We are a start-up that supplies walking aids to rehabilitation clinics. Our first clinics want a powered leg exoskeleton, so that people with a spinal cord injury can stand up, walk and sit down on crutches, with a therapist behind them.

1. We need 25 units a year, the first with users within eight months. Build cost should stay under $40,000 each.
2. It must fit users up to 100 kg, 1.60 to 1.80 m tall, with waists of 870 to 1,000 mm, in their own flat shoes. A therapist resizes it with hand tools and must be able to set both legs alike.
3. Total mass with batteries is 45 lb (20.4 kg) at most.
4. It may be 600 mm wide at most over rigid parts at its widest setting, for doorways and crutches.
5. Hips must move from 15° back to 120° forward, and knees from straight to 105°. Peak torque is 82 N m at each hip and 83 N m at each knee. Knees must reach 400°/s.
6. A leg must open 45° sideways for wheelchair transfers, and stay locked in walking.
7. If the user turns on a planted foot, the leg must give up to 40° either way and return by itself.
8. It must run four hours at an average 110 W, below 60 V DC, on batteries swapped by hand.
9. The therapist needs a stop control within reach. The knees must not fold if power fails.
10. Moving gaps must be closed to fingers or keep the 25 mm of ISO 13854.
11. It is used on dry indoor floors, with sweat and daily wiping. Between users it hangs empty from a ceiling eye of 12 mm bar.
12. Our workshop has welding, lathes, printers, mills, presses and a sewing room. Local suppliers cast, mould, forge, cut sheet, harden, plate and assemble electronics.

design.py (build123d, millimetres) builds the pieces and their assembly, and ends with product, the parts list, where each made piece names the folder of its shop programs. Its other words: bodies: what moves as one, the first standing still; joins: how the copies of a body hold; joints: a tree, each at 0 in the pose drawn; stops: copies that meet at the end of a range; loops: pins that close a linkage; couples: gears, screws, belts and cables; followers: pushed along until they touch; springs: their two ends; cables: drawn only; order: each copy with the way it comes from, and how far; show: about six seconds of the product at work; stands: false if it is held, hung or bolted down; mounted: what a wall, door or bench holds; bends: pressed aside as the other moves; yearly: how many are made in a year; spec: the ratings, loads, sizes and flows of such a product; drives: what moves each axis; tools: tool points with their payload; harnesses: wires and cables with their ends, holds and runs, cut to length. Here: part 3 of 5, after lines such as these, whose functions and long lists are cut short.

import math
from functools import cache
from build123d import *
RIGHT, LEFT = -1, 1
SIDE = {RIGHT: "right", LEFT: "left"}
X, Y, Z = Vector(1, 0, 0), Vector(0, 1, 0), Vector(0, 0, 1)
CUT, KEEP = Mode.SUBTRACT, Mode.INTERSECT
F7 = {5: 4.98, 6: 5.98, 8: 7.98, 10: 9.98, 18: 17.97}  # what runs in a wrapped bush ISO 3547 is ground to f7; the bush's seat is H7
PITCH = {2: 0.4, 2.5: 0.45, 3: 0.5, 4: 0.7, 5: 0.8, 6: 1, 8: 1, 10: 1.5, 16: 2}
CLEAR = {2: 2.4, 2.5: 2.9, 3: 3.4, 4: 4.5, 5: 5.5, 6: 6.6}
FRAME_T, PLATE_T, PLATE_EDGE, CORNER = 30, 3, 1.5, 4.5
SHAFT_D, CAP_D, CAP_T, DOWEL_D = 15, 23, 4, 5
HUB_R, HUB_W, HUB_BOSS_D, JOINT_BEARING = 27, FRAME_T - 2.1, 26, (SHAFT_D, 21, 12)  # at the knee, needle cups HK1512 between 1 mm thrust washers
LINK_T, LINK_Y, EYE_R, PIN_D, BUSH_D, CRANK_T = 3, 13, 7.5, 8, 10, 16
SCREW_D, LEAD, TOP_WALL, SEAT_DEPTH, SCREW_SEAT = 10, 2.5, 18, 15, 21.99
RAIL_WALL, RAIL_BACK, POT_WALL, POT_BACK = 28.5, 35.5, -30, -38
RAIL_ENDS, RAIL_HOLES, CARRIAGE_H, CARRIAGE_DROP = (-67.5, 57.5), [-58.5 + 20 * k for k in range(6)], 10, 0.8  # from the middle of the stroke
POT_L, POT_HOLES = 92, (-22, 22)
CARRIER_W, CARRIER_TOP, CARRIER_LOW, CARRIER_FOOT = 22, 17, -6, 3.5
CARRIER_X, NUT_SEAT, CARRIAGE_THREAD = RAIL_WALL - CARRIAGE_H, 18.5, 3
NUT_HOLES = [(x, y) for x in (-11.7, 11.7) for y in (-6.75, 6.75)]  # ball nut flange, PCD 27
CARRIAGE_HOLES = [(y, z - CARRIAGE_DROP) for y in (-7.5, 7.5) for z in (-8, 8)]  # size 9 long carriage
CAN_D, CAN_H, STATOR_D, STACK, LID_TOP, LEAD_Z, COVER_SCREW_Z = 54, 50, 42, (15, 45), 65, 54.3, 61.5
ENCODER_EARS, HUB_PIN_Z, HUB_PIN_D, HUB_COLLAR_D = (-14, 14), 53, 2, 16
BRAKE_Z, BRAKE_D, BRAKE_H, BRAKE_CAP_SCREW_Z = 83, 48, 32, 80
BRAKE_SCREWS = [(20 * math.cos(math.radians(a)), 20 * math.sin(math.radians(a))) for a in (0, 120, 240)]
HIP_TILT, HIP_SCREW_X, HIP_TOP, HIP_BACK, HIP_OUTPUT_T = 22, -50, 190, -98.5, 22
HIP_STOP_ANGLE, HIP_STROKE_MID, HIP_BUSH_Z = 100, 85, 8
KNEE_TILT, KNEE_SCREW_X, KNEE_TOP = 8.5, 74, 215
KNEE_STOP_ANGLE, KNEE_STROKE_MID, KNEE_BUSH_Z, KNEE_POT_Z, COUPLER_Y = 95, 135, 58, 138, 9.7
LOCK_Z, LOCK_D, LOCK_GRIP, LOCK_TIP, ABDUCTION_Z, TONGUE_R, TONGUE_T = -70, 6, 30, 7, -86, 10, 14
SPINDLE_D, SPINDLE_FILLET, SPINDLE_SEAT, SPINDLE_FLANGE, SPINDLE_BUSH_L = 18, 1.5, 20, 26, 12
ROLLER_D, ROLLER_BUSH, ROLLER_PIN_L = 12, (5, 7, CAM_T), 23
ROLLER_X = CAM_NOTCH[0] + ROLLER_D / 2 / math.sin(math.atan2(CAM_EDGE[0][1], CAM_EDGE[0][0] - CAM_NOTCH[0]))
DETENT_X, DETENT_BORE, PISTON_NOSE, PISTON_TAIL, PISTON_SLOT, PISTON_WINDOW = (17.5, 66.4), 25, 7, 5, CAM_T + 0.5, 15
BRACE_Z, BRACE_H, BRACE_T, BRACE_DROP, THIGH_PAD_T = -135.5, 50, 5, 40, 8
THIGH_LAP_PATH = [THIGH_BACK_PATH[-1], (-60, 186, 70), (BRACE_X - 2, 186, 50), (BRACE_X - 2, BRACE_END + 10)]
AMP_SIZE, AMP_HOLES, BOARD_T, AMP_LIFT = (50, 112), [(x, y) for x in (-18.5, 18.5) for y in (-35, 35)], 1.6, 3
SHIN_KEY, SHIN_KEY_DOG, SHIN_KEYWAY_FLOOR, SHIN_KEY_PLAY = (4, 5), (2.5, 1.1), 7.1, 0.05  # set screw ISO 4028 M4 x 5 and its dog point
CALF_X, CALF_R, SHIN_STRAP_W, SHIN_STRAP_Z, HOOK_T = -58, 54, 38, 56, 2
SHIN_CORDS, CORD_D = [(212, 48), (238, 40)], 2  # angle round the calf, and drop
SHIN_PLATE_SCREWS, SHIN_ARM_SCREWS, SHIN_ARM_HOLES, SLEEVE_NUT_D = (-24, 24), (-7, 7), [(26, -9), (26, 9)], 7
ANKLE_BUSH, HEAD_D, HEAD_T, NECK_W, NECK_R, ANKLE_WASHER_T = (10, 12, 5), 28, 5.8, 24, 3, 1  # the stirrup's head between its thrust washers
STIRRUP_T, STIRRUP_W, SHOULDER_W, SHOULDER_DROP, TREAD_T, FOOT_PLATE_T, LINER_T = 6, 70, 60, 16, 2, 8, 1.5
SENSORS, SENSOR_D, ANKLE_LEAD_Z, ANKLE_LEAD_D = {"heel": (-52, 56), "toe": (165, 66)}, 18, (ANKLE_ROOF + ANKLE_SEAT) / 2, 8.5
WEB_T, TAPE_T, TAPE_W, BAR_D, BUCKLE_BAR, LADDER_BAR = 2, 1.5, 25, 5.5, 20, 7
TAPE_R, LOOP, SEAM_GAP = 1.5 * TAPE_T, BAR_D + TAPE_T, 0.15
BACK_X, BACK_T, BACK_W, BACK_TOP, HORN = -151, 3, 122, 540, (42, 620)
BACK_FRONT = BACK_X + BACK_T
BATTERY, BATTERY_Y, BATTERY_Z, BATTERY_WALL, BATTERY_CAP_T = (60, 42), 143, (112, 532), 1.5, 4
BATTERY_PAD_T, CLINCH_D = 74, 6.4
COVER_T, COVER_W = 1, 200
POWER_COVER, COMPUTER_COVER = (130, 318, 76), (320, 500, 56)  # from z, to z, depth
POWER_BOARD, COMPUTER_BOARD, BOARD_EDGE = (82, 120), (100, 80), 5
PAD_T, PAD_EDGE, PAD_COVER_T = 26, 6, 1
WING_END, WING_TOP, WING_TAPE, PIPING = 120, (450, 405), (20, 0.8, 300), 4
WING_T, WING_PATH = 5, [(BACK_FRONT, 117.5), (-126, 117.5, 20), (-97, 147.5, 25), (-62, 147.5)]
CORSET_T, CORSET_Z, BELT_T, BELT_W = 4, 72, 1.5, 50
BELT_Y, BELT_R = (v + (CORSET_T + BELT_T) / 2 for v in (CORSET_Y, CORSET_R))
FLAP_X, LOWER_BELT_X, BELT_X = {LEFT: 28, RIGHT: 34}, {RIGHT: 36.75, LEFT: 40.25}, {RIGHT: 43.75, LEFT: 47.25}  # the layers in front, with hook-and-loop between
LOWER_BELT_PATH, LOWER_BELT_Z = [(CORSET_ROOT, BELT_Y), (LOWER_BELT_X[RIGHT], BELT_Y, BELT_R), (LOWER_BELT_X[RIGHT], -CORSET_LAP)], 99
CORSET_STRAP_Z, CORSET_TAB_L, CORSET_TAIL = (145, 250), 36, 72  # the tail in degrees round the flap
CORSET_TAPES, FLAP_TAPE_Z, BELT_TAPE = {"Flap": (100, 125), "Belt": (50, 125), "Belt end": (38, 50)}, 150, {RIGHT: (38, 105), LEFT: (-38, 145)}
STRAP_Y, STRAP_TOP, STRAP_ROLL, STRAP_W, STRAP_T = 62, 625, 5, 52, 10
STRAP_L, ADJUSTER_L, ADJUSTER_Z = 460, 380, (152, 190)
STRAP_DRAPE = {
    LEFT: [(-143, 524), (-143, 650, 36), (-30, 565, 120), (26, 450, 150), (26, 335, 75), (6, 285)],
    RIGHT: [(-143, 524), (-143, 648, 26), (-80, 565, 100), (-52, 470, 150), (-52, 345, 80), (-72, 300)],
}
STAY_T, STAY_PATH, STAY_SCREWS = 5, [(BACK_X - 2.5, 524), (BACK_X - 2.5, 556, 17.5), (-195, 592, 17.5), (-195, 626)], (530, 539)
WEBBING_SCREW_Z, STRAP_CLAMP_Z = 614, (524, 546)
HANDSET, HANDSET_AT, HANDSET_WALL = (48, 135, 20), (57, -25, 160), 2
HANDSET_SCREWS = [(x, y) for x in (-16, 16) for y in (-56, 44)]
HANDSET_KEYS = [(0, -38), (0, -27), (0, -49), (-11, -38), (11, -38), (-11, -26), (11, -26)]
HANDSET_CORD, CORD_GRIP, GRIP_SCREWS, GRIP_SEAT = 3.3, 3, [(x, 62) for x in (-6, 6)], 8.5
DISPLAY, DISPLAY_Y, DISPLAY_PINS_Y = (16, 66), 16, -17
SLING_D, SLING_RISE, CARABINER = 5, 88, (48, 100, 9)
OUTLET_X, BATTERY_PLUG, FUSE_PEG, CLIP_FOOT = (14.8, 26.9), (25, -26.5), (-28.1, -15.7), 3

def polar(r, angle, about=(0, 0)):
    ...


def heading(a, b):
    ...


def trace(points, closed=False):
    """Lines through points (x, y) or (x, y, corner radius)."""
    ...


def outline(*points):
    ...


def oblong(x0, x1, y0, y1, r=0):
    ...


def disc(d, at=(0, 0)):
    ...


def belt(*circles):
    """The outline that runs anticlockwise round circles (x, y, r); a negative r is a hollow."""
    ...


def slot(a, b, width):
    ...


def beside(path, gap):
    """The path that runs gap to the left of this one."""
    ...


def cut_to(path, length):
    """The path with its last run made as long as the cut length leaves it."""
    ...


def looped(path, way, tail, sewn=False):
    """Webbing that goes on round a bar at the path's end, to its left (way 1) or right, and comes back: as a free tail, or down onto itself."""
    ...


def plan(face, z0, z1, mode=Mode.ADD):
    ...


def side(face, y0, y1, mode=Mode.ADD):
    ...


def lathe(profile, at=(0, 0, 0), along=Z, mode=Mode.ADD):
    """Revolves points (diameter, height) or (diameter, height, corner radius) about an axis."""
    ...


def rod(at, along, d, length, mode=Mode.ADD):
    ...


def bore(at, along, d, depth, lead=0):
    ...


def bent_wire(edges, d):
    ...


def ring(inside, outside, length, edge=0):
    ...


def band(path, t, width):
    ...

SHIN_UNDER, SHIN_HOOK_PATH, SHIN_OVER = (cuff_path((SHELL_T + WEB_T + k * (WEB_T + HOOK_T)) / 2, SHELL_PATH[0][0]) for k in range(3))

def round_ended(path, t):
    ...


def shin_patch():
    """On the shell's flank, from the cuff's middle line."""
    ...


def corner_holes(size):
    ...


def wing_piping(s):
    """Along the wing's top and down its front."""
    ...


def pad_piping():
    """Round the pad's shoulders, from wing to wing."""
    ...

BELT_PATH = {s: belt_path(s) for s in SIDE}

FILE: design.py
def make_lower_belt():
    return band(LOWER_BELT_PATH, BELT_T, BELT_W)


def corset_tab():
    """Sewn along the wing's slant, and round the rear bar of a ladder lock: its path, and the middle of that lock."""
    slope, (x, y, _) = heading(*WING_PATH[1:3]), beside(WING_PATH, (WING_T + TAPE_T + LOOP) / 2)[1]
    bar = polar((BELT_Y + LOOP / 2 - y) / math.sin(math.radians(slope)), slope, (x, y))
    under = polar(LOOP / 2, slope - 90, bar)
    return looped([polar(-CORSET_TAB_L, slope, under), polar(LOOP / 2, slope, under)], 1, CORSET_TAB_L, sewn=True), (bar[0] + LADDER_BAR, bar[1])


CORSET_TAB_PATH, CORSET_LOCK = corset_tab()


def corset_strap_path():
    """From the flap back through the ladder lock, and forward round the belts as a tail."""
    *through, (_, y) = looped([(BELT_PATH[LEFT][0][0] - 0.5, BELT_Y), (CORSET_LOCK[0] + LADDER_BAR - LOOP / 2, BELT_Y)], -1, 1)
    r = BELT_R + LOOP
    reach = r * math.tan(math.radians(CORSET_TAIL / 2))
    corner = (BELT_X[LEFT] + 2 * TAPE_T - r + reach, y, r)
    return [*through, corner, polar(reach + 2, -CORSET_TAIL, corner)]


def make_corset_tab():
    return band(CORSET_TAB_PATH, TAPE_T, TAPE_W)


def make_corset_strap():
    """Drawn pulled tight. Each side lets out 140 mm: a waist of 785 to 1065 mm with the whole lap shut, and 1115 with 75 mm of it."""
    return band(corset_strap_path(), TAPE_T, TAPE_W)


STRAP_PATH = {s: cut_to(path, STRAP_L) for s, path in STRAP_DRAPE.items()}
STRAP_FACE = {s: beside(path, (STRAP_T + TAPE_T) / 2) for s, path in STRAP_PATH.items()}


def strap_lock(s, lower, along=0):
    """A point of the webbing's middle, so far down the strap from its upper or lower ladder lock, and the heading there."""
    a, b = STRAP_FACE[s][-2:] if lower else STRAP_FACE[s][2:4]
    return polar(along + (18 if lower else -0.55 * math.dist(a[:2], b[:2])), heading(a, b), b), heading(a, b)


def lifter_path(s):
    """From the top of the stay through the upper ladder lock."""
    over, x, top = STRAP_FACE[s], STAY_PATH[-1][0] - (STAY_T + TAPE_T) / 2, STAY_PATH[-1][1] + 5
    meet = over[1][0] + (over[2][0] - over[1][0]) * (over[1][1] - top) / (over[1][1] - over[2][1])
    return looped([(x, 598), (x, top, 4), (meet, top, 50), over[2], strap_lock(s, False, LOOP / 2 - LADDER_BAR)[0]], 1, 50)


def webbing_path(s):
    """Sewn along the shoulder strap, with a loop for a ladder lock at each end."""
    upward = [strap_lock(s, True, LOOP / 2 - LADDER_BAR)[0], *STRAP_FACE[s][-2:2:-1], strap_lock(s, False, LADDER_BAR - LOOP / 2)[0]]
    return looped(looped(upward, -1, 25, sewn=True)[::-1], 1, 25, sewn=True)


def adjuster_path(s):
    """From the back pad through the lower ladder lock. It is drawn pulled tight, and lets the harness out to 780 mm; the right tail is tucked up."""
    pad = BACK_FRONT + PAD_T + PAD_COVER_T + TAPE_T / 2
    path = [(pad, ADJUSTER_Z[0]), (pad, ADJUSTER_Z[1], 8), (*strap_lock(s, True, 24)[0], 10), strap_lock(s, True, LADDER_BAR - LOOP / 2)[0]]
    *through, (x, z) = looped(path, -1, 22)
    tail = [(x - 20, 100)] if s == LEFT else [(x, 40, 5), (x + 12, 40, 5), (x + 12, 100)]
    return cut_to([*through, (x, z, 15), *tail], ADJUSTER_L)


SHOULDER_PAD_PATH = {s: beside([(path[0][0], STRAP_CLAMP_Z[1] + 1), *path[1:]], -WEB_T / 2) for s, path in STRAP_PATH.items()}
STERNUM_X = {s: STRAP_PATH[s][3][0] + STRAP_T / 2 + 1.5 * TAPE_T for s in SIDE}
STERNUM_BUCKLE = (sum(STERNUM_X.values()) / 2, 0)


def sternum_path(s):
    """From a shoulder strap through its half of the buckle, and back as a tail."""
    corner = (STERNUM_X[s], s * 49, 15)
    path = [(STERNUM_X[s], s * 100), corner, polar(BUCKLE_BAR - LOOP / 2, heading(STERNUM_BUCKLE, corner), STERNUM_BUCKLE)]
    return [*looped(path, s, 30)[:-1], beside(path, s * LOOP)[1], (STERNUM_X[s] + LOOP, s * 80)]


def shoulder_strap(s):
    with BuildPart() as strap:
        add(band(beside(STRAP_PATH[s], (STRAP_T - WEB_T) / 2), WEB_T, STRAP_W + 4))
        for z in STAY_SCREWS:
            bore((BACK_FRONT, z, 0), X, CLEAR[4], WEB_T)
    return strap.part


def make_shoulder_strap_left():
    return shoulder_strap(LEFT)


def make_shoulder_strap_right():
    return shoulder_strap(RIGHT)


def make_shoulder_pad_left():
    return band(SHOULDER_PAD_PATH[LEFT], STRAP_T - WEB_T, STRAP_W)


def make_shoulder_pad_right():
    return band(SHOULDER_PAD_PATH[RIGHT], STRAP_T - WEB_T, STRAP_W)


def load_lifter(s):
    with BuildPart() as webbing:
        add(band(lifter_path(s), TAPE_T, TAPE_W))
        bore((STAY_PATH[-1][0], WEBBING_SCREW_Z, 0), -X, CLEAR[4], 10)
    return webbing.part


def make_load_lifter_left():
    return load_lifter(LEFT)


def make_load_lifter_right():
    return load_lifter(RIGHT)


def make_shoulder_webbing_left():
    return band(webbing_path(LEFT), TAPE_T, TAPE_W)


def make_shoulder_webbing_right():
    return band(webbing_path(RIGHT), TAPE_T, TAPE_W)


def make_adjusting_strap_left():
    return band(adjuster_path(LEFT), TAPE_T, TAPE_W)


def make_adjusting_strap_right():
    return band(adjuster_path(RIGHT), TAPE_T, TAPE_W)


def make_sternum_strap_left():
    return band(sternum_path(LEFT), TAPE_T, TAPE_W)


def make_sternum_strap_right():
    return band(sternum_path(RIGHT), TAPE_T, TAPE_W)


BATTERY_BAND_PATH = [(31, -19), (31, 22, 3), (-31, 22, 3), (-31, -22, 3), (28, -22)]


def make_battery_band():
    return band(BATTERY_BAND_PATH, WEB_T, 20)


# ---------------------------------------------------------------- handset and boards
HANDSET_SPLIT, HANDSET_BOARD_Z = 12.7, 9


def handset_shell(z0, z1):
    w, h, depth = HANDSET
    with BuildPart() as shell:
        plan(oblong(-w / 2, w / 2, -h / 2, h / 2, 7), 0, depth)
        fillet(shell.edges().filter_by(Plane.XY), 2.5)
        plan(oblong(HANDSET_WALL - w / 2, w / 2 - HANDSET_WALL, HANDSET_WALL - h / 2, h / 2 - HANDSET_WALL, 5), HANDSET_WALL, depth - HANDSET_WALL, CUT)
        plan(slot(*GRIP_SCREWS, 8), 1, depth - 1)  # two screws draw this saddle shut on the cord's jacket
        bore((0, h / 2, HANDSET_SPLIT), -Y, CORD_GRIP, 12, 1)
        plan(oblong(-w, w, -h, h), z0, z1, KEEP)
    return shell.part


def make_handset_back():
    with BuildPart() as back:
        add(handset_shell(0, HANDSET_SPLIT))
        for x, y in HANDSET_SCREWS:
            plan(disc(7, (x, y)), 1, HANDSET_BOARD_Z)
            bore((x, y, 0), Z, 4.6, 6)
            bore((x, y, 0), Z, 2.5, 12)
        for x, y in GRIP_SCREWS:
            bore((x, y, 0), Z, 4.6, GRIP_SEAT)
            bore((x, y, 0), Z, 2.5, HANDSET_SPLIT)
    return back.part


def make_handset_front():
    with BuildPart() as face:
        add(handset_shell(HANDSET_SPLIT, HANDSET[2]))
        for x, y in HANDSET_SCREWS:
            plan(disc(5.5, (x, y)), HANDSET_BOARD_Z + BOARD_T, 19)
            bore((x, y, HANDSET_BOARD_Z), Z, 1.75, 9)
        for x, y in GRIP_SCREWS:
            bore((x, y, HANDSET_SPLIT), Z, 1.75, 6)
        plan(oblong(-DISPLAY[0] / 2, DISPLAY[0] / 2, DISPLAY_Y - DISPLAY[1] / 2, DISPLAY_Y + DISPLAY[1] / 2, 1), 17, 21, CUT)
        for x, y in HANDSET_KEYS:
            bore((x, y, 17), Z, 8.6, 4)
    return face.part


def make_handset_keypad():
    with BuildPart() as pad:
        plan(outline((-19, -20), (-19, -46), (-8, -56), (8, -56), (19, -46), (19, -20)), 17.2, 18)
        for spot in HANDSET_KEYS:
            plan(disc(8, spot), 18, 21.2)
            plan(disc(3, spot), 16, 17.2)
        for s in SIDE:  # legs that stand on the board
            for x, y in ((17, -32), (10, -48)):
                lathe([(0, HANDSET_BOARD_Z + BOARD_T), (2.6, HANDSET_BOARD_Z + BOARD_T), (3, 17.2), (0, 17.2)], (s * x, y, 0))
    return pad.part


def board(x0, x1, y0, y1, holes, d=3.2):
    with BuildPart() as part:
        plan(oblong(x0, x1, y0, y1), 0, BOARD_T)
        for x, y in holes:
            bore((x, y, 0), Z, d, BOARD_T)
    return part.part


def extent(size):
    return -size[0] / 2, size[0] / 2, -size[1] / 2, size[1] / 2


HANDSET_BOARD = (-20, 20, -61, 49)


def make_servo_amplifier():
    return board(*extent(AMP_SIZE), AMP_HOLES)


def make_power_board():
    with BuildPart() as part:
        add(board(*extent(POWER_BOARD), corner_holes(POWER_BOARD)))
        bore((*FUSE_PEG, 0), Z, 2.4, BOARD_T)
    return part.part


def make_computer_board():
    return board(*extent(COMPUTER_BOARD), corner_holes(COMPUTER_BOARD))


def make_handset_board():
    return board(*HANDSET_BOARD, HANDSET_SCREWS, 2.7)


# ---------------------------------------------------------------- bought parts
def hexagon(flats):
    return outline(*[polar(flats / math.sqrt(3), 60 * k) for k in range(6)])


@cache
def screw(standard, m, length):
    tip = [(0, -length), (0.78 * m, -length), (m, 0.11 * m - length)]
    cap = {2: 3.8, 3: 5.5, 4: 7, 5: 8.5, 6: 10}.get(m)
    with BuildPart() as part:
        if standard == "ISO4762":
            lathe([*tip, (m, 0), (cap, 0), (cap, 0.9 * m), (0.9 * cap, m), (0, m)])
            plan(hexagon(0.8 * m), 0.45 * m, m, CUT)
        elif standard == "ISO7380":
            lathe([*tip, (m, 0), (1.9 * m, 0), (1.9 * m, 0.08 * m), (1.72 * m, 0.22 * m), (0.8 * m, 0.55 * m), (0, 0.55 * m)])
            plan(hexagon(0.62 * m), 0.2 * m, m, CUT)
        elif standard == "ISO10642":
            lathe([*tip, (m, -0.62 * m), (2.24 * m, 0), (0, 0)])
            plan(hexagon(0.62 * m), -0.44 * m, 0, CUT)
        elif standard == "ISO4026":
            lathe([(0, -length), (m - min(1.2, 0.24 * m), -length), (m, min(0.6, 0.12 * m) - length), (m, 0), (0, 0)])
            plan(hexagon(0.5 * m), -0.39 * length, 0, CUT)
        else:
            lathe([(0, -length), (0.4, -length), (m, 0.8 * m - length), (m, 0), (1.9 * m, 0), (1.9 * m, 0.48 * m), (1.27 * m, 0.83 * m), (0, 0.83 * m)])
            plan(hexagon(0.7 * m), 0.4 * m, m, CUT)
    return part.part


@cache
def bearing_rings(inside, outside, width):
    split = inside + 0.32 * (outside - inside)
    return ring(inside, split, width), ring(split + 0.2, outside, width, 0.3)


def key_screw():
    (m, length), (dog, dog_l) = SHIN_KEY, SHIN_KEY_DOG
    with BuildPart() as key:
        lathe([(0, -length), (dog, -length), (dog, dog_l - length), (0.76 * m, dog_l - length), (m, dog_l + 0.12 * m - length), (m, 0), (0, 0)])
        plan(hexagon(0.5 * m), -0.3 * length, 0, CUT)
    return key.part


def lead_bush(hole, length):
    with BuildPart() as bush:
        lathe([(hole - 1, -length), (hole, -length), (hole, 0), (hole + 2, 0), (hole + 2, 0.8), (hole - 1, 0.8)])
    return bush.part


def thrust_washer(shaft):
    """F8-16M: the housing washer with the balls, or the shaft washer."""
    with BuildPart() as washer:
        if shaft:
            plan(disc(15.8) - disc(8), 3.6, 5)
        else:
            plan(disc(16) - disc(8.2), 0, 1.4)
            with Locations(*[(*polar(6, 40 * k), 2.4) for k in range(9)]):
                Sphere(1.19)
    return washer.part


def hexagon_nut(m, flats, height):
    with BuildPart() as nut:
        plan(hexagon(flats) - disc(m), 0, height)
        lathe([(0, 0), (0.95 * flats, 0), (1.2 * flats, 0.1 * m), (1.2 * flats, height - 0.1 * m), (0.95 * flats, height), (0, height)], mode=KEEP)
    return nut.part


def sleeve_nut():
    with BuildPart() as nut:
        lathe([(5, -7), (SLEEVE_NUT_D, -7), (SLEEVE_NUT_D, 0), (14, 0), (14, 0.7), (11, 1.5), (5, 1.5)])
    return nut.part


def ball_screw(thread, top):
    """Its ends are machined to order: a collar for the bearing, an 8 mm journal with M8 x 1, and a 6 mm motor shaft with a pin hole and a flat."""
    root, end = -TOP_WALL, -TOP_WALL - thread
    with BuildPart() as part:
        lathe([(0, end - 8), (5, end - 8), (F7[6], end - 7.5), (F7[6], end), (SCREW_D, end), (SCREW_D, root), (12, root), (12, -SEAT_DEPTH), (8, -SEAT_DEPTH), (8, 14), (6, 14), (6, top - 0.5), (5, top), (0, top)])
        bore((0, -4, HUB_PIN_Z), Y, HUB_PIN_D, 8)
        plan(oblong(-4, 4, 2.5, 4), BRAKE_Z, BRAKE_Z + 20, CUT)
    return part.part


NEEDLE_BEARING_BORE = 15  # shaft diameter, inside the needles
NEEDLE_BEARING_OD = 21  # outside diameter, once pressed in
NEEDLE_BEARING_L = 12  # width
NEEDLE_BEARING_NEEDLE = 2  # needle diameter
NEEDLE_BEARING_N = 20  # needles
NEEDLE_BEARING_WALL = 1.0  # cup wall

def make_needle_bearing_cup():
    with BuildPart() as cup:
        Cylinder(NEEDLE_BEARING_OD / 2, NEEDLE_BEARING_L)
        fillet(cup.edges().filter_by(GeomType.CIRCLE), 0.8 * NEEDLE_BEARING_WALL)  # drawn and rolled over
        Cylinder(NEEDLE_BEARING_OD / 2 - NEEDLE_BEARING_WALL, NEEDLE_BEARING_L - 2 * NEEDLE_BEARING_WALL, mode=Mode.SUBTRACT)
        Cylinder(NEEDLE_BEARING_BORE / 2 + 0.2 * NEEDLE_BEARING_NEEDLE, NEEDLE_BEARING_L, mode=Mode.SUBTRACT)  # the lips keep the cage in
    return Pos(0, 0, NEEDLE_BEARING_L / 2) * cup.part


def make_needle_bearing_needles():
    middle, room = (NEEDLE_BEARING_BORE + NEEDLE_BEARING_NEEDLE) / 2, NEEDLE_BEARING_L - 2 * NEEDLE_BEARING_WALL
    with BuildPart() as needles:
        Cylinder(middle + 0.25 * NEEDLE_BEARING_NEEDLE, room - 0.2)  # the cage
        Cylinder(middle - 0.2 * NEEDLE_BEARING_NEEDLE, room, mode=Mode.SUBTRACT)
        with PolarLocations(middle, NEEDLE_BEARING_N):
            Cylinder(NEEDLE_BEARING_NEEDLE / 2 - 0.01, room - 0.4 * NEEDLE_BEARING_NEEDLE - 0.6)
    return Pos(0, 0, NEEDLE_BEARING_L / 2) * needles.part


SPRING_PIN_D = 2  # nominal diameter: that of the drilled hole
SPRING_PIN_L = 16  # length
SPRING_PIN_WALL = 0.4  # wall thickness
SPRING_PIN_CHAMFER = 0.45  # length of the tapered ends
SPRING_PIN_SLOT = 0.24  # slot width, fitted


def make_spring_pin_pin():
    with BuildPart() as pin:
        with Locations((0, 0, -SPRING_PIN_L / 2)):
            Cylinder(SPRING_PIN_D / 2, SPRING_PIN_L)
            chamfer(pin.edges().filter_by(GeomType.CIRCLE), SPRING_PIN_CHAMFER, 0.5 * SPRING_PIN_WALL)
            Cylinder(SPRING_PIN_D / 2 - SPRING_PIN_WALL, SPRING_PIN_L, mode=Mode.SUBTRACT)
        with Locations((0, -SPRING_PIN_D / 2, -SPRING_PIN_L / 2)):
            Box(SPRING_PIN_SLOT, SPRING_PIN_D, SPRING_PIN_L, mode=Mode.SUBTRACT)
    return pin.part


def ball_nut():
    with BuildPart() as nut:
        plan(disc(35) & oblong(-20, 20, -11, 11), CARRIER_TOP, CARRIER_TOP + 5)
        plan(disc(17.98), CARRIER_LOW, CARRIER_TOP)
        bore((0, 0, CARRIER_LOW), Z, SCREW_D + 0.2, 30)
        for x, y in NUT_HOLES:
            bore((x, y, CARRIER_TOP), Z, CLEAR[4], 5)
    return nut.part


def rail_section(play):
    half = [(0, 4.5 + play), (2.9, 4.5 + play), (3.8, 3.7 + play), (4.4, 3.7 + play), (5.2, 4.5 + play), (6.5 + play, 4.5 + play)]
    return outline(*[(RAIL_WALL - h, w) for h, w in half], *[(RAIL_WALL - h, -w) for h, w in half[::-1]])


def guide_rail():
    with BuildPart() as rail:
        plan(rail_section(0), *RAIL_ENDS)
        for z in RAIL_HOLES:
            bore((RAIL_WALL, 0, z), -X, 3, 5.8)
    return rail.part


def guide_carriage():
    with BuildPart() as carriage:
        plan(oblong(CARRIER_X, RAIL_WALL - 2, -10, 10), -15 - CARRIAGE_DROP, 15 - CARRIAGE_DROP)
        plan(oblong(CARRIER_X + 0.4, RAIL_WALL - 2, -9.7, 9.7), -20 - CARRIAGE_DROP, 20 - CARRIAGE_DROP)
        plan(rail_section(0.05), -30, 30, CUT)
        for y, z in CARRIAGE_HOLES:
            bore((CARRIER_X, y, z), X, 3, CARRIAGE_THREAD)
    return carriage.part


def potentiometer():
    with BuildPart() as pot:
        plan(oblong(POT_WALL, POT_WALL + 9, -4.5, 4.5), -POT_L / 2, POT_L / 2)
        plan(oblong(POT_WALL + 5, POT_WALL + 8, -3.5, 3.5), -43, 43, CUT)
        plan(oblong(POT_WALL + 7, POT_WALL + 10, -1.6, 1.6), -41, 41, CUT)
        for z in POT_HOLES:
            bore((POT_WALL, 0, z), X, 3, 4.8)
    return pot.part


def potentiometer_wiper():
    with BuildPart() as wiper:
        plan(oblong(POT_WALL + 5.05, POT_WALL + 7.95, -3.45, 3.45), -3, 3)
        rod((POT_WALL + 6, 0, 0), X, 3, 8.5)
    return wiper.part


def stator():
    with BuildPart() as part:
        lathe([(24, STACK[0]), (26, STACK[0]), (26, 11), (37.5, 11), (37.5, STACK[0]), (STATOR_D, STACK[0]), (STATOR_D, STACK[1]), (37.5, STACK[1]), (37.5, 49), (26, 49), (26, STACK[1]), (24, STACK[1])])
        plan(oblong(-17.5, -13.5, -4, 4), 49, 56.5)  # where the phase leads leave
    return part.part


def encoder():
    with BuildPart() as part:
        plan(disc(22) + oblong(-13, 0, -7, 7), LID_TOP, LID_TOP + 10)
        plan(slot((0, ENCODER_EARS[0]), (0, ENCODER_EARS[1]), 6), LID_TOP, LID_TOP + 2)
        bore((0, 0, LID_TOP + 2), Z, 18.4, 6)
        bore((0, 0, LID_TOP), Z, 7, 10)
        for y in ENCODER_EARS:
            bore((0, y, LID_TOP), Z, CLEAR[2], 2)
    return part.part


def brake():
    with BuildPart() as part:
        plan(disc(BRAKE_D) - disc(11.5), BRAKE_Z, BRAKE_Z + BRAKE_H)
        bore((0, 0, BRAKE_Z + 2), Z, 34, 4.2)
        plan(disc(BRAKE_D + 2) - disc(BRAKE_D - 1.5), BRAKE_Z + 2, BRAKE_Z + 6.2, CUT)
        for x, y in BRAKE_SCREWS:
            bore((x, y, BRAKE_Z), Z, 3.2, BRAKE_H)
    return part.part


def brake_disc():
    with BuildPart() as part:
        plan(disc(33), BRAKE_Z + 2.1, BRAKE_Z + 6.1)
        plan(disc(10.5), BRAKE_Z + 2.1, BRAKE_Z + 10)
        plan(disc(6) - oblong(-4, 4, 2.5, 4), BRAKE_Z, BRAKE_Z + 10, CUT)
    return part.part


def wrapped_bush(inside, outside, length):
    """ISO 3547: over size outside, so that it is tight in an H7 seat; its bore is drawn as fitted."""
    return ring(inside + 0.02, outside + 0.03, length, 0.3)


def flanged_bush():
    end = 1 - SPINDLE_BUSH_L
    with BuildPart() as bush:
        lathe([(SPINDLE_D, 1, 1.8), (SPINDLE_D, end), (SPINDLE_SEAT - 0.6, end), (SPINDLE_SEAT, end + 0.6), (SPINDLE_SEAT, 0), (SPINDLE_FLANGE, 0), (SPINDLE_FLANGE, 1)])
    return bush.part


def lock_pin():
    # its two balls are drawn sunk in, as when the button is pressed
    d, end = LOCK_D, -LOCK_GRIP - LOCK_TIP
    with BuildPart() as part:
        lathe([(0, end), (d - 1.8, end), (d, end + 0.9), (d, 0), (10, 0), (10, 7), (14, 9), (14, 11), (12, 12), (6, 12), (6, 14.5), (0, 14.5)])
    return part.part


def thumb_screw():
    with BuildPart() as part:
        lathe([(0, -16), (4, -16), (5, -15.5), (5, 0), (10, 0), (10, 7.5), (19, 7.5), (20, 8), (20, 11), (19, 11.5), (0, 11.5)])
        with Locations((0, 0, 9.5)), PolarLocations(10, 36):
            Box(0.7, 0.7, 4, rotation=(0, 0, 45), mode=CUT)
    return part.part


def clinch_nut():
    with BuildPart() as nut:
        lathe([(5, -0.9), (CLINCH_D, -0.9), (CLINCH_D, 0), (8.7, 0), (8.7, 2), (5, 2)])
    return nut.part


def thermal_pad():
    with BuildPart() as pad:
        plan(oblong(-20, 20, -5, 31), -AMP_LIFT, 0)
    return pad.part


def cell_pack():
    """21 cells of size 18650 and their protection board, in a sleeve."""
    with BuildPart() as pack:
        z0, z1 = BATTERY_Z[0] + 7, BATTERY_Z[1] - BATTERY_PAD_T
        plan(oblong(-26, 26, -17, 17, 8), z0, z1)
        plan(oblong(-27.8, 27.8, -18.2, 18.2, 2), z0, z0 + 9)
        for k in range(4):
            plan(oblong(-28.1, 28.1, -18.8, 18.8, 9.4), z1 - 66 * k - 64, z1 - 66 * k)
    return pack.part


@cache
def post(length):
    with BuildPart() as part:
        plan(hexagon(7), 0, length)
        bore((0, 0, 0), Z, 4, 9)
        bore((0, 0, length), -Z, 4, 9)
    return part.part


def webbing_frame(start, bars):
    """Two rails from x = start with round bars between them, and beyond the last the lip that nips the tail."""
    y, z, last = TAPE_W / 2 + 0.5, (LOOP + TAPE_T) / 2, bars[-1]
    side(outline((start, -z + 0.2, 1), (last + 3, -z + 0.2, 2), (last + 9, z, 1), (last + 9, z + 2, 0.5), (last + 4, z + 2, 2), (last, z, 2), (start, z, 1)), -y - 2.5, y + 2.5)
    side(outline((start, -10), (last + 10, -10), (last + 10, z), (last + 5, z), (last + 5, 10), (start, 10)), -y, y, CUT)
    for x in bars:
        rod((x, -y - 1, 0), Y, BAR_D, 2 * y + 2)


def buckle_socket():
    with BuildPart() as socket:
        webbing_frame(10, [BUCKLE_BAR])
        plan(oblong(-9, 14, -15.5, 15.5, 2), -4, 4)
        plan(oblong(-9, 11, -13, 13) + oblong(-3, 8, -16, 16), -2.6, 2.6, CUT)
        for s in SIDE:
            plan(disc(12, (2.5, s * 18)), -5, 5, CUT)
    return socket.part


def buckle_plug():
    with BuildPart() as plug:
        webbing_frame(10, [BUCKLE_BAR])
        plan(oblong(9.1, 14, -15.5, 15.5, 1), -4, 4)
        plan(oblong(-8, 10, -1.8, 1.8), -2.5, 2.5)
        for s in SIDE:  # prongs, each with a shoulder behind the socket's mouth
            plan(outline(*[(x, s * y) for x, y in ((10, 10), (10, 12.8), (3, 12.8), (3, 15.3), (-3, 14.5), (-10, 8), (-10, 6), (-2, 10))]), -2.5, 2.5)
    return plug.part


def ladder_lock():
    """The strap that is set comes from +x."""
    with BuildPart() as lock:
        webbing_frame(-LADDER_BAR - 5, [-LADDER_BAR, LADDER_BAR])
    return lock.part


def d_ring(width):
    half = width / 2
    with BuildPart() as part:
        add(bent_wire(trace([(0, -half, 4), (half + 5, -half, half - 1), (half + 5, half, half - 1), (0, half, 4)], True), 4))
        plan(oblong(-3, 3, 6 - half, half - 6), -2.02, 2.2)  # the bar that is sewn down
    return part.part


def carabiner():
    w, h, d = CARABINER
    with BuildPart() as part:
        add(Plane.XZ * bent_wire(belt((0, 12, 12), (w - 24, 25, 12), (w - 24, h - 22, 12), (2, h - 14, 14)).edges(), d))
        lathe([(0, 0), (11, 0), (13, 2), (13, 24), (11, 26), (0, 26)], (w - 12, 0, 46))  # the gate's locking sleeve
    return part.part


SLING_EYE = 8


def sling():
    """A cord with an eye at each end, and a third knotted in its middle for the carabiner."""
    knot = Vector(0, 0, SLING_RISE - SLING_EYE)
    with BuildPart() as part:
        for s in SIDE:
            end = Vector(0, s * HORN[0], SLING_EYE)
            rod(end, (knot - end).normalized(), SLING_D - 0.6 + 0.1 * s, (knot - end).length)
        with Locations(*[Pos(0, s * HORN[0], 0) * Rot(90, 0, 0) for s in SIDE], Pos(0, 0, SLING_RISE) * Rot(0, 90, 0) * Rot(0, 0, 90)):
            Torus(SLING_EYE, SLING_D / 2)
    return part.part


@cache
def p_clip(d):
    """The cable runs along y over x = 0; the screw stands at x = d / 2 + 7."""
    with BuildPart() as clip:
        rod((0, -5, d / 2 + 1.2), Y, d + 2.4, 10)
        plan(outline((0, -5), (d / 2 + 12, -5, 4), (d / 2 + 12, 5, 4), (0, 5)), 0, CLIP_FOOT)
        bore((0, -5, d / 2 + 1.2), Y, d, 10)
        bore((d / 2 + 7, 0, 0), Z, CLEAR[3], CLIP_FOOT)
    return clip.part


EMERGENCY_STOP_D = 16  # threaded body in the hole
EMERGENCY_STOP_COLLAR = 20  # collar diameter
EMERGENCY_STOP_COLLAR_H = 5  # collar height
EMERGENCY_STOP_HEAD = 30  # mushroom head diameter
EMERGENCY_STOP_HEAD_H = 14  # head height
EMERGENCY_STOP_RISE = 27  # head's top above the panel, without a key
EMERGENCY_STOP_TRAVEL = 4  # travel to the latch
EMERGENCY_STOP_KEY_D = 0  # lock barrel in the head, 0 for twist release
EMERGENCY_STOP_PANEL = 2  # panel thickness that it is drawn for
EMERGENCY_STOP_MAX_PANEL = 3.5  # thickest panel
EMERGENCY_STOP_NUT = 20  # fixing ring diameter
EMERGENCY_STOP_NUT_H = 4  # fixing ring height
EMERGENCY_STOP_DEEP = 28  # depth behind the panel's front, without solder tabs
EMERGENCY_STOP_BLOCK_W = 8.8  # width of one contact block
EMERGENCY_STOP_BLOCK_L = 17.8  # length of the contact blocks
EMERGENCY_STOP_BLOCKS = 2  # contact blocks side by side
EMERGENCY_STOP_SCREW = 0  # head of a terminal screw, turned from behind (0: solder tabs)
EMERGENCY_STOP_TERM_W = 2.8  # solder tab's width (0: screw terminals)
EMERGENCY_STOP_TERM_T = 0.5  # solder tab's thickness
EMERGENCY_STOP_TERM_L = 6  # solder tab's length


def make_emergency_stop_body():
    with BuildPart() as body:
        Cylinder(EMERGENCY_STOP_COLLAR / 2, EMERGENCY_STOP_COLLAR_H, align=(Align.CENTER, Align.CENTER, Align.MIN))
        fillet(body.edges().group_by(Axis.Z)[-1], 1.2)
        Cylinder(EMERGENCY_STOP_D / 2, EMERGENCY_STOP_MAX_PANEL + EMERGENCY_STOP_NUT_H + 2, rotation=(180, 0, 0), align=(Align.CENTER, Align.CENTER, Align.MIN))
        with Locations((0, 0, EMERGENCY_STOP_COLLAR_H)):
            Cylinder(0.41 * EMERGENCY_STOP_D + 0.15, 2 * EMERGENCY_STOP_TRAVEL + 2, mode=Mode.SUBTRACT)  # the head's stem slides here
    return body.part


def make_emergency_stop_head():
    with BuildPart() as head:
        with Locations((0, 0, EMERGENCY_STOP_RISE - EMERGENCY_STOP_HEAD_H / 2)):
            Cylinder(EMERGENCY_STOP_HEAD / 2, EMERGENCY_STOP_HEAD_H)
        fillet(head.edges().group_by(Axis.Z)[-1], 0.5 * EMERGENCY_STOP_HEAD_H)
        fillet(head.edges().group_by(Axis.Z)[0], 1.5)
        with Locations((0, 0, EMERGENCY_STOP_COLLAR_H - 0.8)):
            Cylinder(0.41 * EMERGENCY_STOP_D, EMERGENCY_STOP_RISE - EMERGENCY_STOP_COLLAR_H - 2, align=(Align.CENTER, Align.CENTER, Align.MIN))
        if EMERGENCY_STOP_KEY_D:
            with Locations((0, 0, EMERGENCY_STOP_RISE - 1)):
                Cylinder(EMERGENCY_STOP_KEY_D / 2, 5, align=(Align.CENTER, Align.CENTER, Align.MIN))
            with Locations((0, 0, EMERGENCY_STOP_RISE + 4)):
                Box(2, 0.55 * EMERGENCY_STOP_KEY_D, 6, mode=Mode.SUBTRACT)  # keyway
        else:
            with BuildSketch(Plane.XY.offset(EMERGENCY_STOP_RISE)):  # arrows that show the way to turn
                for a in (0, 120, 240):
                    SlotArc(CenterArc((0, 0), 0.19 * EMERGENCY_STOP_HEAD, a, 60), 0.035 * EMERGENCY_STOP_HEAD)
                    with Locations(Location((0.19 * EMERGENCY_STOP_HEAD * math.cos(math.radians(a)), 0.19 * EMERGENCY_STOP_HEAD * math.sin(math.radians(a)), 0), (0, 0, a + 30))):
                        RegularPolygon(0.07 * EMERGENCY_STOP_HEAD, 3)
            extrude(amount=-0.7, mode=Mode.SUBTRACT)
    return head.part


def make_emergency_stop_nut():
    with BuildPart() as nut:
        with Locations((0, 0, -EMERGENCY_STOP_PANEL - EMERGENCY_STOP_NUT_H / 2)):
            Cylinder(EMERGENCY_STOP_NUT / 2, EMERGENCY_STOP_NUT_H)
            with PolarLocations(EMERGENCY_STOP_NUT / 2, 12):
                Cylinder(0.05 * EMERGENCY_STOP_NUT, EMERGENCY_STOP_NUT_H, mode=Mode.SUBTRACT)
            Cylinder(EMERGENCY_STOP_D / 2, EMERGENCY_STOP_NUT_H, mode=Mode.SUBTRACT)
    return nut.part


def make_emergency_stop_contacts():
    top = -EMERGENCY_STOP_MAX_PANEL - EMERGENCY_STOP_NUT_H - 2
    with BuildPart() as contacts:
        with Locations((0, 0, top - 3)):
            Box(EMERGENCY_STOP_COLLAR, EMERGENCY_STOP_COLLAR, 6)  # coupling on the body's end
        fillet(contacts.edges().filter_by(Axis.Z), 2)
        with Locations((0, 0, (top - 6 - EMERGENCY_STOP_DEEP) / 2)):
            with GridLocations(EMERGENCY_STOP_BLOCK_W, 0, EMERGENCY_STOP_BLOCKS, 1):
                Box(EMERGENCY_STOP_BLOCK_W - 0.3, EMERGENCY_STOP_BLOCK_L, EMERGENCY_STOP_DEEP + top - 6)
        if EMERGENCY_STOP_SCREW:
            with GridLocations(EMERGENCY_STOP_BLOCK_W, EMERGENCY_STOP_BLOCK_L, EMERGENCY_STOP_BLOCKS, 2):
                with Locations((0, 0, 8 - EMERGENCY_STOP_DEEP)):
                    Box(4.5, 12, 4.5, mode=Mode.SUBTRACT)  # the wire goes in at the block's end
            with GridLocations(EMERGENCY_STOP_BLOCK_W, EMERGENCY_STOP_BLOCK_L - 10, EMERGENCY_STOP_BLOCKS, 2):
                with Locations((0, 0, -EMERGENCY_STOP_DEEP)):
                    Cylinder(EMERGENCY_STOP_SCREW / 2 + 0.5, 6, mode=Mode.SUBTRACT)
                with Locations((0, 0, 2.2 - EMERGENCY_STOP_DEEP)):
                    Cylinder(EMERGENCY_STOP_SCREW / 2, 2.4)  # terminal screw, sunk
                with Locations((0, 0, 1 - EMERGENCY_STOP_DEEP)):
                    Box(EMERGENCY_STOP_SCREW, 1, 1.6, mode=Mode.SUBTRACT)
        else:
            with Locations((0, 0, -EMERGENCY_STOP_DEEP - EMERGENCY_STOP_TERM_L / 2)):
                with GridLocations(EMERGENCY_STOP_BLOCK_W, EMERGENCY_STOP_BLOCK_L - 1.6 * EMERGENCY_STOP_TERM_W, EMERGENCY_STOP_BLOCKS, 2):
                    Box(EMERGENCY_STOP_TERM_W, EMERGENCY_STOP_TERM_T, EMERGENCY_STOP_TERM_L)
    return contacts.part


ROUND_ROCKER_SWITCH_HOLE = 15  # hole in the panel
ROUND_ROCKER_SWITCH_BEZEL = 18  # bezel's diameter
ROUND_ROCKER_SWITCH_LIP = 1.8  # bezel's height above the panel
ROUND_ROCKER_SWITCH_PANEL_MIN = 0.8  # thinnest panel
ROUND_ROCKER_SWITCH_PANEL_MAX = 2.5  # thickest panel
ROUND_ROCKER_SWITCH_DEPTH = 12  # body behind the panel's front, without terminals
ROUND_ROCKER_SWITCH_BALL = 12.2  # rocker's diameter
ROUND_ROCKER_SWITCH_TIP = 10  # rocker's tilt to either side
ROUND_ROCKER_SWITCH_TABS = [(0, -3.5), (0, 3.5)]  # terminals' places
ROUND_ROCKER_SWITCH_TAB = 4.8  # terminals' width
ROUND_ROCKER_SWITCH_TAB_T = 0.8  # terminals' thickness
ROUND_ROCKER_SWITCH_TAB_L = 7  # terminals' length


def make_round_rocker_switch_body():
    r, down = ROUND_ROCKER_SWITCH_HOLE / 2 - 0.15, (Align.CENTER, Align.CENTER, Align.MAX)
    with BuildPart() as body:
        Cylinder(ROUND_ROCKER_SWITCH_BEZEL / 2, ROUND_ROCKER_SWITCH_LIP, align=(Align.CENTER, Align.CENTER, Align.MIN))
        fillet(body.edges().group_by(Axis.Z)[-1], ROUND_ROCKER_SWITCH_LIP / 2)
        Cylinder(r, ROUND_ROCKER_SWITCH_DEPTH, align=down)
        with BuildSketch(Plane.XZ):
            for s in (-1, 1):
                with BuildLine():
                    Polyline((s * (r - 1), -ROUND_ROCKER_SWITCH_PANEL_MIN), (s * (r + 0.15), -ROUND_ROCKER_SWITCH_PANEL_MIN), (s * (r + 0.9), -ROUND_ROCKER_SWITCH_PANEL_MAX - 0.4), (s * (r - 0.2), -ROUND_ROCKER_SWITCH_DEPTH + 1), (s * (r - 1), -ROUND_ROCKER_SWITCH_DEPTH + 1), close=True)
                make_face()
        extrude(amount=2.5, both=True)  # sprung wings: their slope grips the hole's back edge at any panel thickness
        Sphere(ROUND_ROCKER_SWITCH_BALL / 2 + 0.2, mode=Mode.SUBTRACT)  # the seat that the rocker tips in
        with Locations(*[(x, y, 0.5 - ROUND_ROCKER_SWITCH_DEPTH) for x, y in ROUND_ROCKER_SWITCH_TABS]):
            Box(ROUND_ROCKER_SWITCH_TAB, ROUND_ROCKER_SWITCH_TAB_T, ROUND_ROCKER_SWITCH_TAB_L + 0.5, align=down)
        with Locations(*[Location((x, y, 3 - ROUND_ROCKER_SWITCH_DEPTH - ROUND_ROCKER_SWITCH_TAB_L), (90, 0, 0)) for x, y in ROUND_ROCKER_SWITCH_TABS]):
            Cylinder(ROUND_ROCKER_SWITCH_TAB / 6, 2, mode=Mode.SUBTRACT)
    return body.part


def make_round_rocker_switch_rocker():
    r, up = ROUND_ROCKER_SWITCH_BALL / 2, ROUND_ROCKER_SWITCH_LIP - 0.2
    with BuildPart() as rocker:
        with Locations(Location((0, 0, 0), (ROUND_ROCKER_SWITCH_TIP, 0, 0))):
            Sphere(r)  # a ball cut to a rocker, so that it tips in its seat without a gap
            with Locations((0, 0, -r / 2)):
                Box(2 * r, 2 * r, r, align=(Align.CENTER, Align.CENTER, Align.MAX), mode=Mode.SUBTRACT)
            for side, align in ((1, Align.MIN), (-1, Align.MAX)):
                with Locations(Location((0, 0, up), (side * ROUND_ROCKER_SWITCH_TIP, 0, 0))):
                    Box(3 * r, 3 * r, 2 * r, align=(Align.CENTER, align, Align.MIN), mode=Mode.SUBTRACT)
            with Locations(Location((0, 0, up), (ROUND_ROCKER_SWITCH_TIP, 0, 0))):
                with Locations((0, r / 2, 0)):
                    Box(r / 12, r / 3, 0.4, mode=Mode.SUBTRACT)  # I
            with Locations(Location((0, 0, up), (-ROUND_ROCKER_SWITCH_TIP, 0, 0))):
                with Locations((0, -r / 2, 0)):
                    Torus(r / 6, r / 24, mode=Mode.SUBTRACT)  # O
    return rocker.part


# ---------------------------------------------------------------- parts list
AL7075, AL6061, AL5052 = "aluminium 7075-T6", "aluminium 6061-T6", "aluminium 5052-H32"
BLACK, CLOTH, LINING, PLASTIC = "#1c1c1e anodised", "#161617 fabric", "#77737c fabric", "#1d1d1f plastic"


def both(*names):
    return [f"{name} {hand}" for name in names for hand in SIDE.values()]


MADE = [
    (AL7075, BLACK, ["Hip frame", "Knee frame", "Knee output", "Rotation housing", "Shank outer tube", "Shank clamp", "Shin arm", "Ankle housing", "Pelvis beam", "Spine rail",
                     "Upper rail", "Detent cover", *both("Thigh brace", "Foot plate", "Hip outer plate", "Hip inner plate", "Hip output", "Knee plate", "Thigh sleeve", "Pelvis arm")]),
    (AL7075, "aluminium", ["Knee rocker", "Thigh slider"]),
    (AL6061, BLACK, ["Motor lid", "Back plate", "Shin plate", "Strap stay", "Strap clamp", "Cuff clamp"]),
    (AL6061, "aluminium", ["Motor can", "Brake stand", "Ankle collar"]),
    (AL5052, BLACK, ["Power cover", "Computer cover"]),
    ("alloy steel 42CrMo4", "nickel", ["Clevis spindle"]),
    ("alloy steel 42CrMo4", "blackened steel", ["Nut carrier", "Detent piston", "Detent roller", "Ankle plunger", "Shank inner tube"]),
    ("hardened shaft steel", "ground steel", ["Joint shaft"]),
    ("alloy steel 42CrMo4", "ground steel", ["Hip shaft"]),
    ("bearing steel 100Cr6", "ground steel", ["Link pin", "Rocker pin", "Roller pin", "Ankle pin"]),
    ("wear steel 450 HB", "nickel", ["Hip link", "Knee push rod", "Knee coupler"]),
    ("wear steel 450 HB", "#5d5e62 paint", ["Stirrup"]),
    ("stainless steel 303", "stainless steel", ["Rotor hub", "Thrust sleeve", "Shaft cap", "Spindle cap"]),
    ("phosphor bronze", "bronze", ["Link spacer", "Ankle washer"]),
    ("spring steel", "steel", ["Ankle spring"]),
    ("PA12", PLASTIC, ["Hip motor cap", "Hip drum", "Knee motor shroud", "Knee shield", "Brake cap", "Ankle cover", *both("Thigh cover", "Battery foot", "Battery lid")]),
    ("PA12", "#332e31 plastic", ["Knee guard", "Knee drum"]),
    ("PA12", "#b4b6b0 plastic", ["Handset back", "Handset front"]),
    ("silicone", "#c4c6c2 rubber", ["Handset keypad"]),
    ("ABS", PLASTIC, ["Battery case", "Shin shell"]),
    ("PP", "#c9cac6 plastic", both("Thigh tongue")),
    ("TPU", "black rubber", ["Stop buffer"]),
    ("rubber", "black rubber", ["Tread"]),
    ("rubber", "#48484c rubber", ["Sole liner"]),
    ("foam", "#1b1b1c foam", ["Back pad", "Midsole", "Battery pad", "Shin pad", *both("Thigh pad")]),
    ("fabric", LINING, ["Back pad cover", *both("Shoulder pad")]),
    ("fabric", CLOTH, ["Shin strap", "Instep strap", "Toe strap", "Diagonal strap outer", "Diagonal strap inner", "Heel strap", "Heel tab", "Battery band", "Lower belt", "Corset tab", "Corset strap",
                       *both("Thigh strap", "Side wing", "Corset flap", "Cross belt", "Shoulder strap", "Shoulder webbing", "Load lifter", "Adjusting strap", "Sternum strap")]),
    ("FR4", "green", ["Servo amplifier", "Power board", "Computer board", "Handset board"]),
]
PIECES = {name: {"folder": name.lower().replace(" ", "_"), "material": material, "finish": finish} for material, finish, names in MADE for name in names}
for name in both("Side wing"):
    PIECES[name]["inside"] = LINING
SHAPES = {name: globals()["make_" + piece["folder"]] for name, piece in PIECES.items()}


def thread(male, d, a, b, pitch=None):
    return {"male": male, "d": d, "pitch": pitch or PITCH[d], "from": list(a), "to": list(b)}


def buy(name, what, shape, material=None, finish=None, grams=None, **more):
    SHAPES[name] = shape
    PIECES[name] = {"bought": what, **({"material": material, "finish": finish, "grams": grams} if material else {"finish": finish} if finish else {}), **more}


def buy_bearing(name, number, *size):
    buy(f"{name} inner ring", f"BEARING {number}", lambda: bearing_rings(*size)[0])
    buy(f"{name} outer ring", f"BEARING {number}", lambda: bearing_rings(*size)[1])


def buy_ball_screw(joint, length, top):
    what = f"ball screw and nut 10 x 2.5, ground, thread {length} long, 3.9 kN, nut on a transfer sleeve"
    buy(f"{joint} ball screw", what, lambda: ball_screw(length, top), "bearing steel", "bright steel", 115,
        threads=[thread(True, SCREW_D, (0, 0, -TOP_WALL - length), (0, 0, -TOP_WALL), LEAD), thread(True, 8, (0, 0, 8), (0, 0, 14))])
    buy(f"{joint} ball nut", what, ball_nut, "bearing steel", "grey steel", 49, threads=[thread(False, SCREW_D, (0, 0, CARRIER_LOW), (0, 0, CARRIER_TOP + 5), LEAD)])


MOTOR = "frameless brushless motor 42 x 30, bore 12, 48 V, 0.42 N m, 1.2 N m peak, 12000 rpm"
ENCODER = "optical encoder 22 mm, 2048 counts with commutation tracks, 5 V"
BRAKE = f"spring-applied servo holding brake 1.3 N m, 12 V 7.2 W, bore 6, {BRAKE_D} x {BRAKE_H}, flange"
RAIL = "profile rail and carriage miniature 9, long, 125 long, tapped from below, 2.55 kN"
POT = "linear potentiometer 78 mm, conductive plastic, 10k"
NEEDLES = "drawn cup needle bearing HK1512, 15 x 21 x 12"
THRUST = "thrust ball bearing F8-16M, 8 x 16 x 5, 3.9 kN"
BUCKLE = "side-release buckle 25 mm, adjustable at both ends, acetal, black"
STOP = "emergency stop button 16 mm, 30 mm head, twist release, 1 NC"
SWITCH = "round rocker switch, hole 15, on-off, 3 A 250 V"
buy("Joint bearing cup", NEEDLES, make_needle_bearing_cup, "case-hardened sheet steel", "bright steel", 6.05)
buy("Joint bearing needles", NEEDLES, make_needle_bearing_needles, "bearing steel 100Cr6 needles in a steel cage", "bright steel", 4.95)
buy_bearing("Screw bearing", 608, 8, 22, 7)
buy_bearing("Rotor bearing", 696, 6, 15, 5)
buy_ball_screw("Hip", HIP_TOP - TOP_WALL - HIP_BUSH_Z - 1, BRAKE_Z + 11)
buy_ball_screw("Knee", KNEE_TOP - TOP_WALL - KNEE_BUSH_Z - 1, BRAKE_Z + 11)
buy("Thrust bearing housing washer", THRUST, lambda: thrust_washer(False), "bearing steel", "ground steel", 2.4)
buy("Thrust bearing shaft washer", THRUST, lambda: thrust_washer(True), "bearing steel", "ground steel", 1.6)
buy("Lock nut, thread lock", "ISO4035 M8x1", lambda: hexagon_nut(8, 13, 4))
buy("Clinch nut", "CLINCH M5", clinch_nut)
buy("Battery screw", "knurled thumb screw M5 x 16 with nylon patch, with collar, head 20 x 11.5", thumb_screw, "steel", "blackened steel", 16.2, threads=[thread(True, 5, (0, 0, 0), (0, 0, -16))])
buy("Sleeve nut", "sleeve nut M5 x 7 with nylon patch, flat head 14, steel", sleeve_nut, "steel", "nickel", 2.6, threads=[thread(False, 5, (0, 0, -7), (0, 0, 1.5))])
buy("Webbing washer", "large washer ISO 7093 for M4, 4.3 x 12 x 1", lambda: ring(4.3, 12, 1), "steel", "blackened steel", 0.8)
buy("Motor stator", MOTOR, stator, "laminated silicon steel and copper", "copper", 215)
buy("Motor rotor", MOTOR, lambda: ring(12, 23, STACK[1] - STACK[0]), "steel and NdFeB magnets", "steel", 68)
buy("Motor encoder", ENCODER, encoder, "PBT", "black plastic", 8)
buy("Encoder disc", ENCODER, lambda: ring(6, 18, 5.6), "aluminium", "aluminium", 2)
buy("Motor brake", BRAKE, brake, "mild steel S235", "zinc steel", 270)
buy("Motor brake disc", BRAKE, brake_disc, "steel hub with linings", "black", 13)
buy("Guide rail", RAIL, guide_rail, "bearing steel", "ground steel", 48, threads=[thread(False, 3, (RAIL_WALL, 0, z), (RAIL_WALL - 5.8, 0, z)) for z in RAIL_HOLES])
buy("Guide carriage", RAIL, guide_carriage, "bearing steel", "ground steel", 26, threads=[thread(False, 3, (CARRIER_X, y, z), (CARRIER_X + CARRIAGE_THREAD, y, z)) for y, z in CARRIAGE_HOLES])
buy("Potentiometer", POT, potentiometer, "aluminium", "blue plastic", 14, threads=[thread(False, 3, (POT_WALL, 0, z), (POT_WALL + 4.8, 0, z)) for z in POT_HOLES])
buy("Potentiometer wiper", POT, potentiometer_wiper, "pom", "black plastic", 0.5)
for name, size, grams in (("Screw end bush", (6, 8, 6), 1), ("Pivot bush", (8, 10, 10), 2), ("Ankle bush", ANKLE_BUSH, 1.3), ("Link bush", (PIN_D, BUSH_D, LINK_T), 0.6), ("Roller bush", ROLLER_BUSH, 1.1)):
    buy(name, "wrapped composite bush {} x {} x {}".format(*size), lambda d=size: wrapped_bush(*d), "mild steel strip with sintered bronze and PTFE lining", "tin-plated steel", grams)
for name in ("Spindle bush", "Hip bush"):
    buy(name, "flanged composite bush 18 x 20 x 12, flange 26", flanged_bush, "mild steel strip with sintered bronze and PTFE lining", "tin-plated steel", 7)
buy("Motor lead bush", "insulating cable bush for a 6.5 hole, 7 long, nylon", lambda: lead_bush(6.5, 7), "pa6", "black plastic", 0.1)
buy("Sensor lead bush", "insulating cable bush for a 7 hole, 3 long, nylon", lambda: lead_bush(7, PLATE_T), "pa6", "black plastic", 0.1)
buy("Ankle lead bush", "insulating cable bush for an 8.5 hole, 4 long, nylon", lambda: lead_bush(ANKLE_LEAD_D, 4), "pa6", "black plastic", 0.1)
buy("Joint washer", "composite thrust washer 15 x 26 x 1", lambda: ring(SHAFT_D + 0.2, HUB_BOSS_D, 1), "mild steel strip with sintered bronze and PTFE lining", "tin-plated steel", 2.6)
buy("Rotor pin", "slotted spring pin ISO 8752 2 x 16, heavy duty, 2.82 kN", make_spring_pin_pin, "spring steel", "oiled spring steel", 0.236, flexible=True)
buy("Washer M3", "ISO7089 M3", lambda: ring(3.2, 7, 0.5))
buy("Lock pin", "ball lock pin 6 x 30, button head 14, stainless, 16 kN double shear", lock_pin, "stainless steel with a pa6 knob", "black", 12)
buy("Detent spring", "die spring ISO 10243 red 25 x 44, 187 N/mm, free length 44", lambda: ring(13, DETENT_BORE - 0.5, DETENT_X[1] - ROLLER_X - PISTON_TAIL), "spring steel", "red paint", 55)
buy("Shank key screw, thread lock", "set screw with dog point ISO 4028 M4 x 5, 45H", key_screw, "steel", "blackened steel", 0.3,
    threads=[thread(True, SHIN_KEY[0], (0, 0, 0), (0, 0, SHIN_KEY_DOG[1] - SHIN_KEY[1]))])
buy("Width washer", "heavy washer DIN 7349 for M6, 6.4 x 17 x 3", lambda: ring(6.4, 17, 3), "steel", "blackened steel", 4.6)
buy("Foot sensor", "force sensing resistor 18 mm on a puck, with leads", lambda: ring(0, SENSOR_D, STIRRUP_T), "PET", "black plastic", 2)
buy("Thermal pad", "thermal gap pad 40 x 36 x 3, self-adhesive", thermal_pad, "rubber", "grey rubber", 10)
buy("Battery pack", "lithium-ion battery pack 7S3P 18650, 25.9 V 10.5 Ah, 272 Wh, 20 A, with protection board and thermistor", cell_pack, "lithium-ion cells", "blue plastic", 1100)
for name, cover in (("Power cover post", POWER_COVER), ("Computer cover post", COMPUTER_COVER)):
    high = cover[2] - COVER_T
    buy(name, f"hexagon standoff M4 x {high:g}, female-female, 7 across flats, aluminium", lambda h=high: post(h), "aluminium", "aluminium", round(high / 9),
        threads=[thread(False, 4, (0, 0, 0), (0, 0, 9)), thread(False, 4, (0, 0, high), (0, 0, high - 9))])
buy("Stop button body", STOP, make_emergency_stop_body, "pa6", "black plastic", 5, threads=[thread(True, 16, (0, 0, -9.5), (0, 0, -0.5), 1)])
buy("Stop button head", STOP, make_emergency_stop_head, "pa6", "red plastic", 6)
buy("Stop button nut", STOP, make_emergency_stop_nut, "pa6", "grey plastic", 1.5, threads=[thread(False, 16, (0, 0, -5.9), (0, 0, -2), 1)])
buy("Stop button contacts", STOP, make_emergency_stop_contacts, "pa6", "grey plastic", 5)
buy("Main switch body", SWITCH, make_round_rocker_switch_body, "pa6", "black plastic", 2.5)
buy("Main switch rocker", SWITCH, make_round_rocker_switch_rocker, "pc", "black plastic", 0.6)
buy("Buckle socket", BUCKLE, buckle_socket, "pom", "black plastic", 4)
buy("Buckle plug", BUCKLE, buckle_plug, "pom", "black plastic", 3.5)
buy("Shin hook-and-loop", "hook-and-loop tape 38 mm, sew-on, both halves, 200 long", lambda: round_ended(SHIN_HOOK_PATH, HOOK_T), "nylon fabric", CLOTH, 5)
buy("Thigh hook-and-loop", "hook-and-loop tape 50 mm, sew-on, both halves, 205 long", lambda: band(beside(THIGH_LAP_PATH, (WEB_T + HOOK_T) / 2), HOOK_T, BRACE_H), "nylon fabric", CLOTH, 7)
for name, (wide, long) in CORSET_TAPES.items():
    buy(f"{name} hook-and-loop", f"hook-and-loop tape {wide} mm, sew-on, both halves, {long} long", lambda w=wide, y=long / 2: band([(0, -y), (0, y)], HOOK_T, w), "nylon fabric", CLOTH, round(wide * long / 1500, 1))
buy("Battery patch", "loop tape 25 mm, self-adhesive, 45 long", lambda: band([(-12.5, 0), (12.5, 0)], HOOK_T, 45), "nylon fabric", CLOTH, 0.6)
buy("Shin patch", "loop tape 50 mm, self-adhesive, 50 long", shin_patch, "nylon fabric", CLOTH, 1)
buy("Wing tape", "seam tape 20 mm, polyester, sew-on, 300 long", lambda: band([(-WING_TAPE[0] / 2, 0), (WING_TAPE[0] / 2, 0)], *WING_TAPE[1:]), "polyester fabric", LINING, 2)
for s, hand in SIDE.items():
    buy(f"Wing piping {hand}", "edge piping 5 mm, polyester, sew-on, 400 long", lambda s=s: wing_piping(s), "polyester fabric", CLOTH, 3)
buy("Back pad piping", "edge piping 5 mm, polyester, sew-on, 290 long", pad_piping, "polyester fabric", CLOTH, 2)
buy("Cord lock", "cord lock for 2 mm cord, acetal, black", lambda: ring(2 * CORD_D, 10, 10, 2), "pom", "black plastic", 0.8)
buy("Ladder lock", "ladder lock 25 mm, acetal, black", ladder_lock, "pom", "black plastic", 3)
buy("D-ring", "D-ring 50 mm, acetal", lambda: d_ring(BELT_W), "pom", "#3c3c40 plastic", 3)
buy("Shoulder D-ring", "D-ring 25 mm, acetal", lambda: d_ring(TAPE_W), "pom", "black plastic", 1.5)
buy("Carabiner", "oval steel carabiner 110 mm, 22 kN", carabiner, "steel", "blackened steel", 130)
buy("Hanging sling", "polyester cord sling 5 mm with two eyes", sling, "polyester cord", "#3d6f9e fabric", 8)

# ---------------------------------------------------------------- assembly: places, bodies, joins and order
PLACES, BODIES = {}, {"torso": []}
JOINS, JOINTS, STOPS, LOOPS, COUPLES, FOLLOWERS, SPRINGS, BUFFERS, DRIVES, CORDS = ([] for _ in range(10))
BENCH = [[]]  # the steps of each group that is being built
UNITS = {}  # the copies and places that the wiring needs


def pitch(angle):
    """A turn about the side-to-side axis that swings a hanging limb forward."""
    return Rot(0, -angle, 0)


def axis_at(at, along):
    return Plane(at, z_dir=along).location


def point(frame, *at):
    return [round(v, 4) for v in (frame * Pos(*at)).position]


def way(frame, along):
    return [round(v, 6) for v in (frame * Pos(along)).position - frame.position]


def place(name, body, at):
    PLACES.setdefault(name, []).append(at)
    BODIES.setdefault(body, []).append(copy := f"{name}-{len(PLACES[name])}")
    return copy


def step(copies, source=None, travel=40, **how):
    BENCH[-1].append({"put": copies, **({"from": source, "travel": travel} if source else {}), **how})


def put(name, body, at, source=None, travel=40, **joins):
    """Places one copy as the next step, and joins it: press="Hub-1"."""
    copy = place(name, body, at)
    step([copy], in_place="wound") if source == "wound" else step([copy], source, travel)
    for how, others in joins.items():
        JOINS.extend([copy, other, how] for other in ([others] if isinstance(others, str) else others))
    return copy
